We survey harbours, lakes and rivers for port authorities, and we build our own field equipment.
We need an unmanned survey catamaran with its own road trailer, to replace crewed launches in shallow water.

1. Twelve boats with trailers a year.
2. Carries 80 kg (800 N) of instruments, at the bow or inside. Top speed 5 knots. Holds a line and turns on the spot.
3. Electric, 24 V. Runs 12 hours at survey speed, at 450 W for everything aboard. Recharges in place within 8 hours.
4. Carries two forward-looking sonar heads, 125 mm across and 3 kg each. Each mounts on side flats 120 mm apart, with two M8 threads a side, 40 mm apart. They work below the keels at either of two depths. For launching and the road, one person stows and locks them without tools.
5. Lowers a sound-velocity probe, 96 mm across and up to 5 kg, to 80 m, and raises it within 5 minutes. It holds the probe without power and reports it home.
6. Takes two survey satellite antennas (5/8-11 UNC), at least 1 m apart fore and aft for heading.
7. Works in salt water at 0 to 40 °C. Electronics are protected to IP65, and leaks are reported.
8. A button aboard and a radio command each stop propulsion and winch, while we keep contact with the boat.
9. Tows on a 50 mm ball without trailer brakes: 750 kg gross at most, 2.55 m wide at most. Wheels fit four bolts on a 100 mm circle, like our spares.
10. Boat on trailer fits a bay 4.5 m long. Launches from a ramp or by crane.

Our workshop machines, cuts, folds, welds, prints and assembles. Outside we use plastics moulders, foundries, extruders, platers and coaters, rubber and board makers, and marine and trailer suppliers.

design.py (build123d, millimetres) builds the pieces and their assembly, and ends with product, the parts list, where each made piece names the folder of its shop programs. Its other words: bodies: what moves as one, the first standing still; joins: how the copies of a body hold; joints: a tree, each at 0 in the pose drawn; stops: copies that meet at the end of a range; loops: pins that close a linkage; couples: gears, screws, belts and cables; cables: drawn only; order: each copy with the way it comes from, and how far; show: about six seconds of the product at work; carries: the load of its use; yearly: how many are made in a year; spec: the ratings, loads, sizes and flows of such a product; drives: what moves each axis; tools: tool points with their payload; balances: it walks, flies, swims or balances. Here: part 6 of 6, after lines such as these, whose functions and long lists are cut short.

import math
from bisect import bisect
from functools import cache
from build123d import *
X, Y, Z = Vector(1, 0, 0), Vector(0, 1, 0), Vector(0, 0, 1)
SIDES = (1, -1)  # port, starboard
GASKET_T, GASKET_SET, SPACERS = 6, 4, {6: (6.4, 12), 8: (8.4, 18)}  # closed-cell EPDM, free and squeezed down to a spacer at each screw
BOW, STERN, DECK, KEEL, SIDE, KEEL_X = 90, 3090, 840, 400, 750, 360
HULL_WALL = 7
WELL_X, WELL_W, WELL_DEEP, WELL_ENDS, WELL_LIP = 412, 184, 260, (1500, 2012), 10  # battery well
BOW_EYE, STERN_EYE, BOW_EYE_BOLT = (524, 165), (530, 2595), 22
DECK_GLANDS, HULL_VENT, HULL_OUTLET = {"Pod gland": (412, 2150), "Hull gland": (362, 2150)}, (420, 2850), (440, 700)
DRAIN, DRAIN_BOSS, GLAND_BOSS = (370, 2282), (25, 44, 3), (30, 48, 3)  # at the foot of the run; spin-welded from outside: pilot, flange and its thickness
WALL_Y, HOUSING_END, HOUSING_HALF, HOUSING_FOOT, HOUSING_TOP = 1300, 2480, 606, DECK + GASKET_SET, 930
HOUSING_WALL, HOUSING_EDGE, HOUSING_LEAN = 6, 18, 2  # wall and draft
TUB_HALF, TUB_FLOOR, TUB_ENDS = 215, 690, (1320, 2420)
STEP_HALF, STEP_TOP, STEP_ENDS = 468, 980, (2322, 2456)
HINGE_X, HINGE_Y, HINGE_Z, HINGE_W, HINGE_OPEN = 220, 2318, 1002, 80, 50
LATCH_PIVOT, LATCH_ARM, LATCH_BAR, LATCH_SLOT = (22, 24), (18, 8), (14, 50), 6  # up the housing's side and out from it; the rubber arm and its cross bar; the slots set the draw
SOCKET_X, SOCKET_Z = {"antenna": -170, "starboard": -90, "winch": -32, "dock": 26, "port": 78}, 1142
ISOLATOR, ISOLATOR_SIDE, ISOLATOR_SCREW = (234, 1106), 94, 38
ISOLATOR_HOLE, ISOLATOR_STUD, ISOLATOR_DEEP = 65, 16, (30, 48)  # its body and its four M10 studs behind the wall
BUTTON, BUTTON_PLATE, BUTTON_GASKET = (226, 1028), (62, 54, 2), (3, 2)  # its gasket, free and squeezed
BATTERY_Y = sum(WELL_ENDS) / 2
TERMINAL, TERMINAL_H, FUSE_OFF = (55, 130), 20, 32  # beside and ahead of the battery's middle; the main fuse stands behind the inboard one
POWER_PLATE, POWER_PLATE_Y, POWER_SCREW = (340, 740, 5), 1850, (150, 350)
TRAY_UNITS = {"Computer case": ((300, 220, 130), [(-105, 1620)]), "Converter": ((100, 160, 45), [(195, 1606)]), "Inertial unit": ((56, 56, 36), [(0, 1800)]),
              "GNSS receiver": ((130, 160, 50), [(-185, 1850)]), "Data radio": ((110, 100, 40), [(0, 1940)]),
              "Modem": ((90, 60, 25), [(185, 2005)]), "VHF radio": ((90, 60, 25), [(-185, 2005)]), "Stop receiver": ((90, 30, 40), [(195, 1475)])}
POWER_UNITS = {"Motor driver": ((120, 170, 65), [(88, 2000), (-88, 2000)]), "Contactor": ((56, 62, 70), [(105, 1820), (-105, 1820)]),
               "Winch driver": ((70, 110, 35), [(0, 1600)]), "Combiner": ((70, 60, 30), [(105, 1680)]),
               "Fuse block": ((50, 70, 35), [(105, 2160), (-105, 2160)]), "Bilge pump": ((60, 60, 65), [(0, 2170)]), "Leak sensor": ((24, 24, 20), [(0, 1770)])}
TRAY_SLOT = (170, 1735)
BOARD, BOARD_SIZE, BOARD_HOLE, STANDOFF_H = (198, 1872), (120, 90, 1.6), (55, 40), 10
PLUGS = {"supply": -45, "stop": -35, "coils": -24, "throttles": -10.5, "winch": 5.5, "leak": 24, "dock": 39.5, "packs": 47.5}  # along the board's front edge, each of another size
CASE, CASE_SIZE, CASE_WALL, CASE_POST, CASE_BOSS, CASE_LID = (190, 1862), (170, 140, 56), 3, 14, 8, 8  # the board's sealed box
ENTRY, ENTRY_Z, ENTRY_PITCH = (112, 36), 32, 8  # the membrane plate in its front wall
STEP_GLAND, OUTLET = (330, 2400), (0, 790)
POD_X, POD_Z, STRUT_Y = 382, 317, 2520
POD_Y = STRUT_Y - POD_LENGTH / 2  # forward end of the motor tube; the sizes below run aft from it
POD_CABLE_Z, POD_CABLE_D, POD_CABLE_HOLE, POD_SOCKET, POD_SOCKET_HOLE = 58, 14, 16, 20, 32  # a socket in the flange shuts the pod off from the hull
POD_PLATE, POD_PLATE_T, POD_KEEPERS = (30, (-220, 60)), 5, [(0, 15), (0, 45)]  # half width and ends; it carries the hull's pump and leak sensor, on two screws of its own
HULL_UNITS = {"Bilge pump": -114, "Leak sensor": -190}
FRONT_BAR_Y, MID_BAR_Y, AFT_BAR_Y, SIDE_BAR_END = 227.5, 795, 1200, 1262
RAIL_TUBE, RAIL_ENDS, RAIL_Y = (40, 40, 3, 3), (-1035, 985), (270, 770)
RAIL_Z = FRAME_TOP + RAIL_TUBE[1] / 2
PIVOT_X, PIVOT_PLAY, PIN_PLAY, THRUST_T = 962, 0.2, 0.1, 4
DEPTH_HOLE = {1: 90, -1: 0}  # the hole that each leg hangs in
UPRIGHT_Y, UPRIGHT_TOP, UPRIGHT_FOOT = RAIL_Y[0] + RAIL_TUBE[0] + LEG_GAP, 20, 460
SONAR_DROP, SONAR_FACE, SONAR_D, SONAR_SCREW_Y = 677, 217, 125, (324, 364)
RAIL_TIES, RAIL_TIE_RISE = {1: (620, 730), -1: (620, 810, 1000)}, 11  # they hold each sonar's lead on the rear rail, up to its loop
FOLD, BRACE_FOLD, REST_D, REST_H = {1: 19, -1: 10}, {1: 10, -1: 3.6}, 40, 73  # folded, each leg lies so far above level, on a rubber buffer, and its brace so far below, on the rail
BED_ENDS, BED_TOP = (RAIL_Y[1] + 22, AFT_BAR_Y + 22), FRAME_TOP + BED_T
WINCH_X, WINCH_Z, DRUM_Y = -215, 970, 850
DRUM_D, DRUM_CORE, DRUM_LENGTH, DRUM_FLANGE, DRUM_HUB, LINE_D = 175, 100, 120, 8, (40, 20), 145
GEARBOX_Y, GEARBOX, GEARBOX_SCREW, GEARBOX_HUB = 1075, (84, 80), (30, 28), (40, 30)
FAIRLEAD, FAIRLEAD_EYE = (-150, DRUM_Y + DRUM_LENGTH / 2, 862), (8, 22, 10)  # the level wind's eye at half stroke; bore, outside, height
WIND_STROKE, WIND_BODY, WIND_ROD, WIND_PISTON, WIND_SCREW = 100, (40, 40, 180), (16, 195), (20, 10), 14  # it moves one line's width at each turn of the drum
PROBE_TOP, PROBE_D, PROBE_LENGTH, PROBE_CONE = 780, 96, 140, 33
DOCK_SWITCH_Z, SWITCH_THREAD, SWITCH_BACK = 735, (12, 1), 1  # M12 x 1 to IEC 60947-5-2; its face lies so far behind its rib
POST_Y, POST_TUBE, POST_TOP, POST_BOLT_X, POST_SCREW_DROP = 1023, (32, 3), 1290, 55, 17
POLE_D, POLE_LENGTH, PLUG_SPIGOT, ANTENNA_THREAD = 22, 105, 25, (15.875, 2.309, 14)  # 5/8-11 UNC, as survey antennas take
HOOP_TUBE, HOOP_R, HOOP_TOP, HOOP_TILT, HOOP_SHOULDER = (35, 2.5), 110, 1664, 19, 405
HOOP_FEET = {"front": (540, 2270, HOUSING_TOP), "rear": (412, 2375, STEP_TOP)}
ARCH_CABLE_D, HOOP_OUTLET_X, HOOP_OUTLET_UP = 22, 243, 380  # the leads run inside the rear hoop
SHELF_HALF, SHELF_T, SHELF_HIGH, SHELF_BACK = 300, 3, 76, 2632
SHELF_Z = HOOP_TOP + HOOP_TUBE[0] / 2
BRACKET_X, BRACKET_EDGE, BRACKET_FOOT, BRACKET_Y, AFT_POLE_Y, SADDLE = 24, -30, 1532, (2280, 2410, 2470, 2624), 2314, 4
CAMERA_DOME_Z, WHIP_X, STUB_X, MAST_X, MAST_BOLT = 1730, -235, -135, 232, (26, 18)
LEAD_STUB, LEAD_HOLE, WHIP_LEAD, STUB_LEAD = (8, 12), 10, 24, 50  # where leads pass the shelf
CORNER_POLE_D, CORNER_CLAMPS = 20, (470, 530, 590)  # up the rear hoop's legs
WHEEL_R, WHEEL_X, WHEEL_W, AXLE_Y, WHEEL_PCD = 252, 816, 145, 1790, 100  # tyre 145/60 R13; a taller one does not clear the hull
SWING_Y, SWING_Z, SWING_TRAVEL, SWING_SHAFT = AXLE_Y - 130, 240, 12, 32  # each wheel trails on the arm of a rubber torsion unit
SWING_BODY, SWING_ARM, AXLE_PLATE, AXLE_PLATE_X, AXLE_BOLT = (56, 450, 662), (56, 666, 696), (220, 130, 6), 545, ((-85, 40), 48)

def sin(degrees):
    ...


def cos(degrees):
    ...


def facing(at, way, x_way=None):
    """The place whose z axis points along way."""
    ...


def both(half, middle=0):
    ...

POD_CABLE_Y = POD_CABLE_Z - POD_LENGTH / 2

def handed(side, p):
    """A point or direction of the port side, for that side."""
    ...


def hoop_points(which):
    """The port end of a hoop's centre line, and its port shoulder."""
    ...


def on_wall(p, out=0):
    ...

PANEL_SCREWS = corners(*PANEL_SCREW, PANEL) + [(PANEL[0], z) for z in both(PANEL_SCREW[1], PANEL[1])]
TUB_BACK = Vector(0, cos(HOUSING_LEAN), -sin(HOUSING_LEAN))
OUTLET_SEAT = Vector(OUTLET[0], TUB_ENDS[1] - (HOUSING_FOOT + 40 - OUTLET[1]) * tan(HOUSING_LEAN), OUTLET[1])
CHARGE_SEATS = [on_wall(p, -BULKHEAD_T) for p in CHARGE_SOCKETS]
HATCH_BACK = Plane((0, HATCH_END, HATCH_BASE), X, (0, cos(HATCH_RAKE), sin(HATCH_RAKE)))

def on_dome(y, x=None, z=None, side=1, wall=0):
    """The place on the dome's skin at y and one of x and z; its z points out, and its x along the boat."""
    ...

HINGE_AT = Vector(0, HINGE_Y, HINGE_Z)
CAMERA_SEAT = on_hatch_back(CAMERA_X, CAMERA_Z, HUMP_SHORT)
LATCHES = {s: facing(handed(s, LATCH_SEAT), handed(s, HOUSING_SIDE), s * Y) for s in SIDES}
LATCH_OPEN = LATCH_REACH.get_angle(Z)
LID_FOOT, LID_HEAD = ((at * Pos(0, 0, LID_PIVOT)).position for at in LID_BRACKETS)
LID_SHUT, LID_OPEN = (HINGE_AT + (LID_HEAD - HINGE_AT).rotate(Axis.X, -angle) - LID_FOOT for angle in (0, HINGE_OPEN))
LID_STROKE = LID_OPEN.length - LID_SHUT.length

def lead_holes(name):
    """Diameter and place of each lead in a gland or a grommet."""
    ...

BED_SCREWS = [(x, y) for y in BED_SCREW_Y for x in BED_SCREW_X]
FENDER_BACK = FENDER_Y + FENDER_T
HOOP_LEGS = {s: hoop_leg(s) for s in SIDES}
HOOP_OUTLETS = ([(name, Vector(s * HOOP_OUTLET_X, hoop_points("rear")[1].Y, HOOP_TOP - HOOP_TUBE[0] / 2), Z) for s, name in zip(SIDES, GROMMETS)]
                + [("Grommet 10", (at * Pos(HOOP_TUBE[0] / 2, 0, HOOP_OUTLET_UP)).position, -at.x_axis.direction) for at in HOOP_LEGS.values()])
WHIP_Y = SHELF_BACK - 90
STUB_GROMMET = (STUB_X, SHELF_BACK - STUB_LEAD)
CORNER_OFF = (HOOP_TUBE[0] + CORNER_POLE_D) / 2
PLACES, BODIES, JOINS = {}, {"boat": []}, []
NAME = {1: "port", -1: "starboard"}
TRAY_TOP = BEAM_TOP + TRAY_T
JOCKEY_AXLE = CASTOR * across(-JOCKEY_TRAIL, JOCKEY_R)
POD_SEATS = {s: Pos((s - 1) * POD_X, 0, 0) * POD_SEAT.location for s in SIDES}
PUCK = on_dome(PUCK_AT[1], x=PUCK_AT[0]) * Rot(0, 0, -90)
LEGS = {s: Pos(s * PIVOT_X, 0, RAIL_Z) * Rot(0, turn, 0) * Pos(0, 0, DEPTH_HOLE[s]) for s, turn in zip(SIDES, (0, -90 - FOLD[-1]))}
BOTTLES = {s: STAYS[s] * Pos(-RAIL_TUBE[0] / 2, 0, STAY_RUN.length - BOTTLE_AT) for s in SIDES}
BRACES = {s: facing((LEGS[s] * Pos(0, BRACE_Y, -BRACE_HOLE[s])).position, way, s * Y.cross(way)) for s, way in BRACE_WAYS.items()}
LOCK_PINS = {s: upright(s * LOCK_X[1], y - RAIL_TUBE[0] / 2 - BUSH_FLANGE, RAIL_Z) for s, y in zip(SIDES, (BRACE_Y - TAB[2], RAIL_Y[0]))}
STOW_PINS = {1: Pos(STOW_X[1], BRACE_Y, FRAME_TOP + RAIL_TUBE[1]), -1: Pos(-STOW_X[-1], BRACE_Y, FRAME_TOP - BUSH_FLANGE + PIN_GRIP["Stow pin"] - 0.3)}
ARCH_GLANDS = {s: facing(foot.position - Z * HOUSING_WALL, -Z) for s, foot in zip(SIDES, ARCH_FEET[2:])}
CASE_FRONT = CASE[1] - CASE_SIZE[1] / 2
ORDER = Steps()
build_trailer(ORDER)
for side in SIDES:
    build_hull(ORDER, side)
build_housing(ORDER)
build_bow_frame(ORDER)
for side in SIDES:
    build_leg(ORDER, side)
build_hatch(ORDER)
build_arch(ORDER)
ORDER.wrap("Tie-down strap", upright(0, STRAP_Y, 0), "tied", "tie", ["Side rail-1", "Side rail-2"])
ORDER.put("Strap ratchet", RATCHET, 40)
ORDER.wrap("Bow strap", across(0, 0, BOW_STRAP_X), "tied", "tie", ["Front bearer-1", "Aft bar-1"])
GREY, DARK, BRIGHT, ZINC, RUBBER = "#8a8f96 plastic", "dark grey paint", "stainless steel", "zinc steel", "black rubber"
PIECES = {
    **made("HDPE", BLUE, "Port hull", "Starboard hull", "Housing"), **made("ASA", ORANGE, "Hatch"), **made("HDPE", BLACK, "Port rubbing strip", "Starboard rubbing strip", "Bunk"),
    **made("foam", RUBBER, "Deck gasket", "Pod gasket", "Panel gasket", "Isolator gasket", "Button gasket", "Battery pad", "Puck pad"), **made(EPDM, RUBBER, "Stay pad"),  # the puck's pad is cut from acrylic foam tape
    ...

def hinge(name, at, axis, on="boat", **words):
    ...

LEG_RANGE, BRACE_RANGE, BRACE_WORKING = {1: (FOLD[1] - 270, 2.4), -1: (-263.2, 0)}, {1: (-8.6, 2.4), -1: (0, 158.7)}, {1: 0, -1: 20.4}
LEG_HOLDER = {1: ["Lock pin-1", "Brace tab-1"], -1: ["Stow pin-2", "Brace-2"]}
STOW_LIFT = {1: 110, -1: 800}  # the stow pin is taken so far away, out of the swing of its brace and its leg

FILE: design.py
JOINTS = [hinge("drum", (WINCH_X, DRUM_Y, WINCH_Z), Y), hinge("jockey wheel", JOCKEY_AXLE.position, JOCKEY_AXLE.z_axis.direction),
          # The level wind stands at half stroke when the probe is docked, and moves once the probe has left.
          {"name": "level wind", "type": "slide", "on": "boat", "moves": "level wind", "at": list(FAIRLEAD), "axis": [0, 1, 0], "range": list(both(WIND_STROKE / 2)), "after": {"drum": 170}},
          {"name": "probe", "type": "cord", "on": "level wind", "moves": "probe", "at": list(FAIRLEAD), "axis": [0, 0, -1], "range": [0, 100000]},
          hinge("isolator knob", on_wall(ISOLATOR), Y, holds_by=["Isolator knob-1", "Isolator-1"]),  # it clicks into off or on at each quarter turn
          hinge("hatch", HINGE_AT, -X, range=[0, HINGE_OPEN], holds_by=["Stay rod-1", "Stay tube-1"], after={f"{name} latch": LATCH_OPEN for name in NAME.values()}),
          hinge("stay tube", LID_FOOT, -X, range=[0, LID_SHUT.get_angle(LID_OPEN)]),
          {"name": "stay rod", "type": "slide", "on": "stay tube", "moves": "stay rod", "at": list(LID_FOOT), "axis": list(LID_SHUT.normalized()), "range": [0, LID_STROKE]}]
STOPS = [{"joint": "hatch", "at": HINGE_OPEN, "between": ["Stay rod-1", "Stay tube-1"]}]
for k, (s, side) in enumerate(NAME.items(), 1):
    JOINTS += [hinge(f"{side} propeller", (s * POD_X, POD_Y, POD_Z), s * Y),
               hinge(f"{side} suspension", (s * SWING_ARM[1], SWING_Y, SWING_Z), X, range=[0, SWING_TRAVEL], holds_by=[f"Stub axle-{k}", f"Torsion unit-{k}"]),
               hinge(f"{side} wheel", (s * WHEEL_X, AXLE_Y, WHEEL_R), X, f"{side} suspension"),
               hinge(f"{side} latch", (LATCHES[s] * Pos(0, *LATCH_PIVOT)).position, s * Y, range=[0, LATCH_OPEN], holds_by=[f"Latch lever-{k}", f"Latch catch-{k}"]),
               hinge(f"{side} leg", (s * PIVOT_X, UPRIGHT_Y, RAIL_Z), Y, range=list(LEG_RANGE[s]), holds_by=LEG_HOLDER[s], after={f"{side} brace": BRACE_WORKING[s]}),
               hinge(f"{side} brace", BRACES[s].position, Y, f"{side} leg", range=list(BRACE_RANGE[s]), holds_by=LEG_HOLDER[s]),
               {"name": f"{side} lock pin", "type": "slide", "on": "boat", "moves": f"{side} lock pin", "at": list(LOCK_PINS[s].position), "axis": [0, -1, 0], "range": [0, 70], "loose": True},
               {"name": f"{side} stow pin", "type": "slide", "on": "boat", "moves": f"{side} stow pin", "at": list(STOW_PINS[s].position), "axis": [0, 0, 1], "range": [0, STOW_LIFT[s]], "loose": True}]


def cable(d, finish, *points):
    """A cable through points of the boat, or of the body named before a point."""
    points = [(q[0], Vector(q[1])) if isinstance(tuple(q)[0], str) else ("boat", Vector(q)) for q in points]
    ways = [(b[1] - a[1]).normalized() for a, b in zip(points[:1] + points, points[1:] + points[-1:])]
    return {"d": d, "finish": finish, "through": [[body, [round(v, 1) for v in at], [round(v, 3) for v in way]] for (body, at), way in zip(points, ways)]}

def lead(name, side, k=0):
    """The socket on one side of a bought box, and a point just outside it."""
    units, z = (TRAY_UNITS, TRAY_TOP) if name in TRAY_UNITS else (POWER_UNITS, TUB_FLOOR + HOUSING_WALL + POWER_PLATE[2])
    (w, length, high), places = units[name]
    return [Vector(places[k][0] + side * (w / 2 + reach), places[k][1], z + high / 2 + 2 + rise) for reach, rise in ((6, 0), (24, 8))]


def to(name, side, k=0):
    return lead(name, side, k)[::-1]


def to_hull_unit(s, name, side):
    """To the socket on one side of a hull's pump or sensor."""
    w, length, high = POWER_UNITS[name][0]
    return [(POD_SEATS[s] * Pos(s * side * (w / 2 + reach), HULL_UNITS[name], HULL_WALL + POD_PLATE_T + high / 2 + 2 + rise)).position for reach, rise in ((30, 50), (22, 8), (6, 0))]


def sided(side, *points):
    return [handed(side, q) for q in points]


def through(name, at, k, heights):
    """Along the hole of one lead in a gland or a grommet."""
    return [(at * Pos(lead_holes(name)[k][1] + Z * z)).position for z in heights]


def by_entry(plug, k=0):
    """Out through the membrane plate of the board's box."""
    return [(BOARD[0] + PLUGS[plug], CASE_FRONT + y, TRAY_TOP + ENTRY_Z + ENTRY_PITCH * (k - 1)) for y in (18, 6, -4, -14)]


def from_board(plug, k=0):
    """From a plug on the board's front edge, out of its box and down through the slot in the tray."""
    x = PLUGS[plug]
    return [(BOARD[0] + x, BOARD[1] - 42, TRAY_TOP + ENTRY_Z - ENTRY_PITCH), *by_entry(plug, k),
            (TRAY_SLOT[0] + x / 2 + 10, TRAY_SLOT[1] + 4 - 6 * k, TRAY_TOP - 4), (TRAY_SLOT[0] + x / 2 - 30, TRAY_SLOT[1], 815)]


def to_wall(x, z, y=WALL_Y + 4):
    """Up the hollow of the front wall to the back of a fitting."""
    return [(0.8 * x, WALL_Y + 85, 865), (0.9 * x, WALL_Y + 45, 930), (x, max(WALL_Y + 50, y + 8), z - 45), (x, y, z)]


def into_hull(side, k):
    """Out of the tub, and down through a hull's gland."""
    x, y = DECK_GLANDS["Hull gland"]
    return [*sided(side, (185, y - 20, 820), (205, y, 866), (300, y, 900), (x - 18, y + 4 - 8 * k, 906)), *through("Hull gland", Pos(side * x, y, DECK + GLAND_BOSS[2]), k, (44, 32, 14, -15, -60))]


def from_socket(use):
    return [(SOCKET_X[use], WALL_Y - out, SOCKET_Z - drop) for out, drop in ((43, 0), (84, 10))]


def under_step(side, x, y):
    """From over the tray to a gland in the step's top."""
    return sided(side, (x - 90, 2130, 915), (x - 10, y - 110, 895), (x, y - 30, 895))


def up_step(side):
    return [*under_step(side, *STEP_GLAND), *through("Gland", Pos(handed(side, (*STEP_GLAND, STEP_TOP))), 0, (-55, -32, -5, 26, 36))]


def up_hoop(side, k, top):
    """Through the gland under a foot of the rear hoop, and up inside its leg."""
    name, gland = f"{NAME[side].title()} arch gland", ARCH_GLANDS[side]
    off = through(name, gland, k, [0])[0] - gland.position
    return [*under_step(side, *HOOP_FEET["rear"][:2]), *through(name, gland, k, (50, 32, 14, -8)), *((HOOP_LEGS[side] * Pos(0, 0, z)).position + off for z in (12, 40, 120, top))]


def over_hoop(side, k):
    """On round the bend, and down through the outlet of the top bar."""
    leg, (name, at, way) = HOOP_LEGS[side], HOOP_OUTLETS[SIDES.index(side)]
    straight = (hoop_points("rear")[1] - hoop_points("rear")[0]).length - HOOP_R
    outlet = through(name, facing(at, -way), k, (-12, -5, 3, 16))
    bend = [(leg * Pos(HOOP_R * (cos(a) - 1), 0, straight + HOOP_R * sin(a))).position + Y * (outlet[0].Y - at.Y) for a in (30, 60)]
    return [*up_hoop(side, k, straight), *bend, *(outlet[0] + Vector(side * x, 0, z) for x, z in ((45, 13), (10, 11))), *outlet]


def on_body(body, at, *points):
    return [(body, (at * Pos(q)).position) for q in points]


RED_LEAD, GREEN_LEAD, EARTH_LEAD, LINE = "#b02020 plastic", "#38b848 plastic", "#a8d080 plastic", "#7fb8dc plastic"
DECK_RUN = {1: [(30, 1170, 1060), (0, 1140, 945), (40, 1125, 903), (140, 1100, 900), (220, 900, 905)], -1: [(-90, 1180, 1020), (-110, 1165, 925), (-170, 1165, 900), (-290, 1150, 900), (-320, 900, 905)]}
LEG_LOOP = {1: [(780, 770, 935), (830, 765, 990), (900, 735, 1025)], -1: [(1110, 768, 945), (1190, 758, 970), (1235, 740, 915), (1150, 712, 878)]}  # slack for the fold
CORNER_FEED = {1: [*lead("Modem", 1), (275, 2060, 918)], -1: [*lead("Computer case", -1), (-303, 1800, 945)]}  # mushroom antenna, lamp
FUSE_FEED = {1: [*lead("Combiner", 1), (188, 1770, 790)], -1: lead("Contactor", -1, 1)}  # from both batteries; from behind the starboard contactor
FORWARD = [(40, 1560, 800), (60, 1450, 810)]  # along the tub, under the front crossbeam
CABLES = [
    cable(3, LINE, *(("level wind", q) for q in ((WINCH_X + LINE_D / 2 + 1.5, FAIRLEAD[1], WINCH_Z), (FAIRLEAD[0] + 1, FAIRLEAD[1], FAIRLEAD[2] + 15), FAIRLEAD)), ("probe", (*FAIRLEAD[:2], PROBE_TOP + 16))),
    cable(7, RUBBER, *lead("Fuse block", 1, 1), (-20, 2090, 800), (-20, 1880, 815), (-62, 1700, 790), *to("Winch driver", -1)),
    cable(7, RUBBER, *lead("Winch driver", 1), (50, 1540, 780), (-60, 1450, 810), *to_wall(SOCKET_X["winch"], SOCKET_Z)),
    cable(7, RUBBER, *from_socket("winch"), (-80, 1190, 1060), (-185, 1175, 1005), (WINCH_X, GEARBOX_Y + 58, WINCH_Z + 30)),
    cable(4, RUBBER, *from_socket("winch"), (20, 1190, 1010), (120, 1165, 920), (122, 1150, 868), (60, 1135, 858), (FAIRLEAD[0] + WIND_BODY[0] / 2 + 8, FENDER_BACK + WIND_BODY[2] - 40, FAIRLEAD[2])),
    cable(4, RUBBER, *from_board("dock"), *FORWARD, *to_wall(SOCKET_X["dock"], SOCKET_Z)),
    cable(4, RUBBER, *from_socket("dock"), (80, 1185, 1020), (128, 1160, 900), (110, 1110, 830), (-60, 1070, 755), (-135, 1040, 737), (FAIRLEAD[0], FENDER_BACK + 22, DOCK_SWITCH_Z)),
    cable(5, RUBBER, *from_board("stop")[:-2], (112, 1720, 945), (108, 1540, 940), *to("Stop receiver", -1)),
    cable(5, RUBBER, *lead("Stop receiver", -1), (112, 1440, 912), (140, 1405, 885), *to_wall(*BUTTON, WALL_Y + 30)[1:]),
    cable(4, RED_LEAD, lead("Fuse block", -1)[0], (60, 2154, 729), (53, 2132, 758), (56, 2085, 805), (75, 1900, 825), (160, 1790, 835), (222, TRAY_SLOT[1], 888), (262, 1690, 925), (275, 1530, 925),
          (266, 1486, 919), lead("Stop receiver", 1)[0]),
    cable(3, GREY, *from_board("packs"), (180, 1700, 770), *to("Combiner", 1)),
    cable(5, RED_LEAD, *from_board("supply"), (60, 1900, 815), (45, 2080, 800), *to("Fuse block", -1)),
    cable(4, RUBBER, *from_board("winch"), (90, 1680, 790), *to("Winch driver", 1)),
    cable(3, RUBBER, *from_board("leak"), (60, 1770, 770), *to("Leak sensor", 1)),
    cable(6, RED_LEAD, *lead("Fuse block", -1), (35, 2080, 805), (40, 1900, 820), (90, 1790, 830), (125, TRAY_SLOT[1], 880), (118, 1700, 925), *to("Converter", -1)),
    cable(5, RED_LEAD, *lead("Fuse block", -1), (56, 2145, 745), *to("Bilge pump", 1)),
    cable(9, RUBBER, *lead("Fuse block", -1), (35, 2118, 735), (-35, 2118, 735), *to("Fuse block", 1, 1)),
    cable(10, "#d8d8d0 plastic", *lead("Bilge pump", -1), (-60, 2240, 780), (0, 2340, 792), OUTLET_SEAT - TUB_BACK * 30, OUTLET_SEAT + TUB_BACK * 4),
    cable(6, RED_LEAD, *lead("Converter", -1), *to("Computer case", 1)),
    cable(4, RED_LEAD, *lead("Converter", -1), (85, 1720, 925), (82, 1880, 925), *to("Data radio", 1)),
    cable(4, GREY, *lead("Computer case", 1), (90, 1700, 950), (145, 1755, 930), *by_entry("supply", 1)[::-1], (124, 1830, 927), (120, 1875, 922), (BOARD[0] - 58, BOARD[1] + 20, TRAY_TOP + CASE_BOSS + 15)),
    cable(4, GREY, *lead("Computer case", 1), (70, 1740, 935), *to("Inertial unit", 1)),
    cable(5, GREY, *lead("Computer case", -1), (-290, 1740, 940), *to("GNSS receiver", -1)),
    cable(5, GREY, lead("Computer case", 1)[0], (70, 1634, 962), (80, 1680, 962), (88, 1880, 945), (80, 1927, 924), lead("Data radio", 1)[0]),
    cable(5, GREY, *lead("Computer case", 1), (80, 1740, 940), (90, 1920, 935), *to("Modem", -1)),
    cable(5, GREY, *lead("Computer case", -1), (-298, 1760, 940), (-292, 1950, 925), *to("VHF radio", -1)),
    cable(5, RUBBER, *lead("GNSS receiver", -1), (-306, 1790, 900), (-285, 1720, 866), (-195, 1640, 864), (-120, 1560, 825), (-90, 1450, 810), *to_wall(SOCKET_X["antenna"], SOCKET_Z)),
    cable(5, RUBBER, *from_socket("antenna"), (-120, 1150, 1130), (-30, 1070, 1134),  # its spare length is coiled on the post
          *((28 + 58 * sin(a), POST_Y + 20 + a / 70, 1195 - 58 * cos(a)) for a in range(0, 451, 45)), (72, 1050, 1300), (36, POST_Y + 20, POST_TOP + POLE_LENGTH + 2)),
    cable(4, EARTH_LEAD, on_wall(PANEL_SCREWS[1], 13), (128, 1280, 1060), (135, 1280, 993), (114, 1255, 915), (*BED_SCREWS[-1], BED_TOP + 4)),  # bonds the panel to the frame
    cable(5, RUBBER, *lead("GNSS receiver", 1), (-85, 2020, 925), (-30, 2095, 920), *over_hoop(1, 0), (215, 2585, 1582), (165, 2555, 1565), (95, 2515, 1590), (50, 2460, 1630), (40, 2385, 1612), (36, AFT_POLE_Y + 22, 1620),
          (36, AFT_POLE_Y + 20, BRACKET_FOOT + POLE_LENGTH + 5)),
    cable(5, RUBBER, *lead("Data radio", 1), (100, 2045, 925), *over_hoop(1, 1), (MAST_X, SHELF_BACK, 1618), (MAST_X, SHELF_BACK + 16, 1650), (MAST_X, SHELF_BACK + 15, SHELF_Z + 16)),
    cable(4, RUBBER, *lead("Modem", 1), *up_step(1), (332, 2385, 1040), (345, 2330, 1020), (420, 2306, 985),
          *(("hatch", (on_dome(y, z=z) * Pos(0, 0, 4)).position) for y, z in ((2255, 949), (2120, 947), (1960, 947), (1830, 953), (1770, 1010))), *on_body("hatch", PUCK, (15, 105, 10), (0, 66, 14))),
    cable(4, RUBBER, *lead("Computer case", -1), (-300, 1800, 925), *up_step(-1), (-290, 2400, 1050), (-100, 2390, 1010), (100, 2370, 1020),
          *on_body("hatch", facing(CAMERA_SEAT, HATCH_BACK.z_dir, -X), (-62, -95, 75), (-62, -55, 26))),
    cable(5, RUBBER, *lead("Computer case", -1), (-305, 1800, 935), *over_hoop(-1, 0), (-220, SHELF_BACK, 1622), (-100, SHELF_BACK + 10, 1660), (-20, SHELF_BACK + 34, 1695),
          (0, SHELF_BACK + 30, CAMERA_DOME_Z - 4), (0, SHELF_BACK - SHELF_T + LEAD_STUB[1], CAMERA_DOME_Z)),
    cable(4, RUBBER, *lead("GNSS receiver", -1), (-285, 1980, 930), *over_hoop(-1, 1), (WHIP_X, WHIP_Y + WHIP_LEAD + 18, 1615), (WHIP_X, WHIP_Y + WHIP_LEAD, 1640),
          (WHIP_X, WHIP_Y + WHIP_LEAD, SHELF_Z + SHELF_T - LEAD_STUB[1])),
    cable(4, RUBBER, *lead("VHF radio", -1), *over_hoop(-1, 2), (-200, 2592, 1612), (*STUB_GROMMET, 1640), (*STUB_GROMMET, SHELF_Z), (*STUB_GROMMET, SHELF_Z + 18),
          (STUB_X, SHELF_BACK - SHELF_T - 24 - LEAD_STUB[1], SHELF_Z + 32)),
    *(cable(9, "#2a86d8 plastic", (-385, WALL_Y - 14, 1055 + z), (-440, 1240, 1000 + z), (-540, 1110, 925 + z), (-570, 900, 915 + z), (-590, RAIL_Y[1] + 22, RAIL_Z + z / 2)) for z in (-14, 0, 14)),  # mooring lines
]
for k, (s, side) in enumerate(NAME.items()):
    terminal, pod, (x, y), charge = BATTERY_Y - TERMINAL[1], STRUT_Y + POD_CABLE_Y, DECK_GLANDS["Pod gland"], CHARGE_SEATS[k]
    fused = sided(s, (WELL_X - TERMINAL[0] - 12, terminal + FUSE_OFF, 930), (315, terminal + 24, 922), (304, terminal + 10, 888), (268, terminal - 10, 866), (195, 1580, 860))
    studs = [(ISOLATOR[0] + s * ISOLATOR_STUD, z, WALL_Y + ISOLATOR_DEEP[1] - GASKET_SET) for z in both(ISOLATOR_STUD, ISOLATOR[1])]
    charging = [Vector(s * 60 - 40, 1520, 825), Vector(-100 + s * 12, 1440, 810), Vector(-170, 1385, 868), Vector(charge.X + 50, WALL_Y + 35, 925),
                *(charge - Y * back - Z * down for back, down in ((55, 36), (47, 10), (30, 0)))]
    CABLES += [
        cable(9, RED_LEAD, *fused, (s * 60 + 40, 1520, 825), (100 + s * 12, 1440, 810), *to_wall(*studs[0])),
        cable(5, RED_LEAD, *fused, *charging),
        cable(5, RUBBER, *sided(s, (WELL_X + TERMINAL[0], terminal - 8, 908), (455, 1596, 920), (410, 1588, 924), (325, 1592, 912), (292, 1592, 870), (195, 1562, 860)), *(q - X * 6 for q in charging)),
        cable(9, RUBBER, *sided(s, (WELL_X + TERMINAL[0], terminal + 8, 908), (462, 1670, 925), (410, 1715, 935), (318, 1735, 915), (295, 1760, 868), (220, 1810, 862), (185, 1900, 800)), *to("Motor driver", s, k)),
        cable(4, RED_LEAD, *lead("Fuse block", 1, 1), (-8 + 4 * s, 2080, 815), (-8 + 4 * s, 1700, 820), (-40, 1450, 812), *to_wall(SOCKET_X[side], SOCKET_Z)),
        cable(9, RED_LEAD, *lead("Contactor", -s, k), (s * 30, 1700, 795), (60 + s * 12, 1450, 795), *to_wall(*studs[1])),
        cable(9, RED_LEAD, *lead("Contactor", s, k), (s * 182, 1910, 750), *to("Motor driver", s, k)),
        cable(9, RED_LEAD, *lead("Contactor", -s, k), (15 + s * 25, 1735, 760), *to("Combiner", -1)),
        cable(9, RED_LEAD, *FUSE_FEED[s], (s * 176, 1900, 795), (s * 170, 2080, 775), *to("Fuse block", s, k)),
        cable(9, RUBBER, *lead("Motor driver", s, k), (s * 180, 2090, 735), *to("Fuse block", s, k)),
        cable(4, RUBBER, *from_board("coils", k), (s * 150, 1810, 800), *to("Contactor", s, k)),
        cable(4, GREY, *from_board("throttles", k), (s * 20, 1880, 800), *to("Motor driver", -s, k)),
        cable(POD_CABLE_D, RUBBER, lead("Motor driver", s, k)[0], *sided(s, (172, 2007, 744), (188, 2022, 755), (196, 2041, 775), (197, 2080, 830), (204, 2106, 872), (240, 2124, 904), (x - 87, y - 3, 945), (x - 39, y, 944), (x - 11, y, 923)),
              *sided(s, *((x, y, DECK + z) for z in (56, 34, 0, -48)), (x, y + 6, 750), (405, 2240, 640), (390, 2390, 690)),  # slack, for its plug to come out under the hull
              *on_body("boat", POD_SEATS[s], *((0, POD_CABLE_Y, z) for z in (130, 70, 42, -12))),
              *sided(s, (POD_X, pod + 1, POD_Z + 75), (POD_X, pod, POD_Z + 52), (POD_X, pod + 1, POD_Z + 43), (POD_X, pod + 4, POD_Z + 33))),
        cable(5, RED_LEAD, *lead("Fuse block", -1), (30, 2118, 800), *into_hull(s, 0), handed(s, (335, 2290, 640)), *to_hull_unit(s, "Bilge pump", -1)),
        cable(3, RUBBER, *from_board("leak", k + 1), (s * 60, 1960, 815), *into_hull(s, 1), handed(s, (345, 2250, 620)), *to_hull_unit(s, "Leak sensor", -1)),
        cable(10, "#d8d8d0 plastic", *to_hull_unit(s, "Bilge pump", 1)[::-1], *sided(s, (470, 2560, 620), (455, 2860, 690), *((HULL_OUTLET[0], STERN + off, HULL_OUTLET[1]) for off in (-80, -30, 4)))),  # hose
        cable(4, RUBBER, *CORNER_FEED[s], *up_hoop(s, 2 + k, HOOP_OUTLET_UP - 40),
              *on_body("boat", HOOP_LEGS[s], (-2, 0, HOOP_OUTLET_UP - 12), *((x, 0, HOOP_OUTLET_UP) for x in (9, 14, 20, 24)), (CORNER_OFF + 5, 0, HOOP_OUTLET_UP + 12), (CORNER_OFF, 0, CORNER_CLAMPS[0] - 60))),
        cable(8, GREEN_LEAD, *lead("Computer case", -1), (-306, 1570, 900), (-280, 1545, 868), (-195, 1525, 864), (-130, 1505, 820), (-70, 1440, 810), *to_wall(SOCKET_X[side], SOCKET_Z)),
        cable(8, GREEN_LEAD, *from_socket(side), *DECK_RUN[s], (s * 400, 790, 936), (s * 470, RAIL_Y[1], 931)),
        cable(8, RUBBER, *sided(s, *((x, RAIL_Y[1], 931) for x in (470, *RAIL_TIES[s])), *LEG_LOOP[s]), *on_body(f"{side} leg", LEGS[s], (0, 700, 60 - DEPTH_HOLE[s]), (0, 698, -DEPTH_HOLE[s])),
              *on_body(f"{side} leg", BOTTLES[s], (-36, 0, 105))),
        cable(8, RUBBER, *on_body(f"{side} leg", BOTTLES[s], (-36, 0, -100), (-30, -14, -150)), *on_body(f"{side} leg", LEGS[s], (40, 478, -400), (36, 465, -500), (5, 420, -555), (0, SONAR_FACE + 190, 72 - SONAR_DROP))),
        cable(10, "#e8e4d8 plastic", *sided(s, (*BOW_EYE, DECK + 19), (520, 132, 858), (490, 80, 825), (420, 85, 812), (290, 150, 845), (150, FRONT_BAR_Y - 32, 885))),  # bow line
    ]

product = {
    "name": "Unmanned survey catamaran boat on its trailer",
    "yearly": 12,
    "pieces": PIECES,
    "bodies": BODIES,
    "joins": JOINS,
    "joints": JOINTS,
    "stops": STOPS,
    "loops": [{"between": ["stay rod", "hatch"], "at": list(LID_HEAD), "axis": [1, 0, 0]}],
    # The ratio is that of the full drum, and falls by a third as the line runs out
    "couples": [{"follows": "probe", "drive": "drum", "ratio": round(math.radians(LINE_D / 2), 3), "drum": "Drum-1"}],
    "drives": [*({"joint": f"{side} propeller", "by": [f"Stator-{k}", f"Rotor-{k}"], "rated": 3.7, "peak": 9, "speed": 7800} for k, side in enumerate(NAME.values(), 1)),
               {"joint": "drum", "by": ["Gearmotor-1", "Gearmotor output-1"], "rated": 6, "peak": 15, "speed": 450, "brake": True},
               {"joint": "level wind", "by": ["Level wind-1", "Fairlead-1"], "rated": 100, "peak": 200, "speed": 12}],
    "tools": [{"on": "Probe-1", "at": [*FAIRLEAD[:2], PROBE_TOP - PROBE_LENGTH], "payload_kg": 5}],
    "balances": True,  # it floats
    # Supply rails
    #   24 V drive, one a side: battery 25.9 V, 60 A fuse on its terminal, one pole of the isolator, contactor, motor driver; 21 A rated and 50 A peak on 16 mm2 leads.
    #   Return: each battery to its motor driver, on to the negative bus of its fuse block; a link joins the two buses. Thinner cables have both cores.
    #   Charging, 29.4 V and 20 A for 6.5 hours from a charger ashore: a socket under the hatch for each battery, by 4 mm2 and a 25 A fuse to its fused terminal and by 4 mm2 back from its negative one, with the isolator off.
    #   24 V house: the live side of each contactor feeds the combiner, which draws on the fuller battery and goes on if either fails. It feeds the port fuse block:
    #     converter 10 A, control board 2 A, stop receiver 1 A, the bilge pumps of the tub and of each hull 3 A each. 450 W for 12 hours take 80 % of the 6730 Wh of both batteries.
    #   Starboard fuse block, from the switched side of its contactor: winch driver 15 A (11 A peak), each sonar 2 A.
    #   12 V, 12 A: from the converter to data radio and computer; the computer feeds receiver, modem, VHF radio, cameras and lamp through their leads.
    #   5 V, 0.5 A: from the board's regulator to its controller and the leak sensors.
    # Drives and sensors
    #   Pod motors and their Hall sensors: each motor driver, by a 14 mm lead (3 x 6 mm2 and 5 signal cores, 105 C), a gland in the hull's deck and the socket in the pod's flange.
    #     The driver holds 21 A, and gives 50 A for 10 s; throttles from board plug J4.
    #   Winch and level wind, with their encoders: winch driver, by the winch socket; command from J5. The driver steps the level wind 3 mm at each turn of the drum, whose worm is the brake.
    #   Stop button and the relay of the radio stop receiver: J2, in series with both contactor coils (J3) and the board's own switch, so either cuts pods, winch and sonars, whatever the controller does.
    #   Voltage of each battery: J8, from the combiner's sense pins.
    #   Leak sensors of the tub and, by their glands, of both hulls: J6. Dock switch: it pulls J7 low, by the dock socket. Inertial unit and board: the computer's USB. Data radio: its Ethernet.
    #   Sonars: data from the computer, by the two red sockets and the bottles on the legs.
    #   GNSS antennas: the receiver, by the coaxial socket and inside the rear hoop. UHF whip: the receiver. Collinear antenna: data radio. VHF whip: VHF radio.
    #   Puck and mushroom antennas: modem. Cameras and lamp: computer. These run inside the hoop or by the step's glands.
    "cables": CABLES,
    "order": list(ORDER),
    "show": [{"move": {"starboard stow pin": STOW_LIFT[-1]}, "seconds": 0.4},
             {"move": {"starboard brace": BRACE_WORKING[-1]}, "seconds": 0.3},
             {"move": {"starboard leg": FOLD[-1] - 270}, "seconds": 1.4},
             {"move": {"starboard stow pin": 0}, "seconds": 0.3},
             {"move": {"port propeller": 720, "starboard propeller": 720, "drum": 170}, "seconds": 0.8, "steady": True},
             {"move": {"port propeller": 1440, "starboard propeller": 1440, "drum": 330, "level wind": 45}, "seconds": 0.8, "steady": True},
             {"move": {"port propeller": 2160, "starboard propeller": 2160, "drum": 170, "level wind": 0}, "seconds": 0.8, "steady": True},
             {"move": {"port propeller": 2880, "starboard propeller": 2880, "drum": 0}, "seconds": 0.8, "steady": True},
             {"move": {"port latch": LATCH_OPEN, "starboard latch": LATCH_OPEN}, "seconds": 0.4},
             {"move": {"hatch": HINGE_OPEN}, "seconds": 1}],
    "carries": [{"on": ["Equipment tray-1", "Winch bed-1", "Rail-1", "Rear rail-1"], "newtons": 800}],
    "spec": {"grams": 380000, "volts": 24, "watts": 450, "ip": 65, "run_hours": 12, "mates": [["Antenna pole-1", "5/8-11"], ["Hub-1", "PCD 100"]]},
}
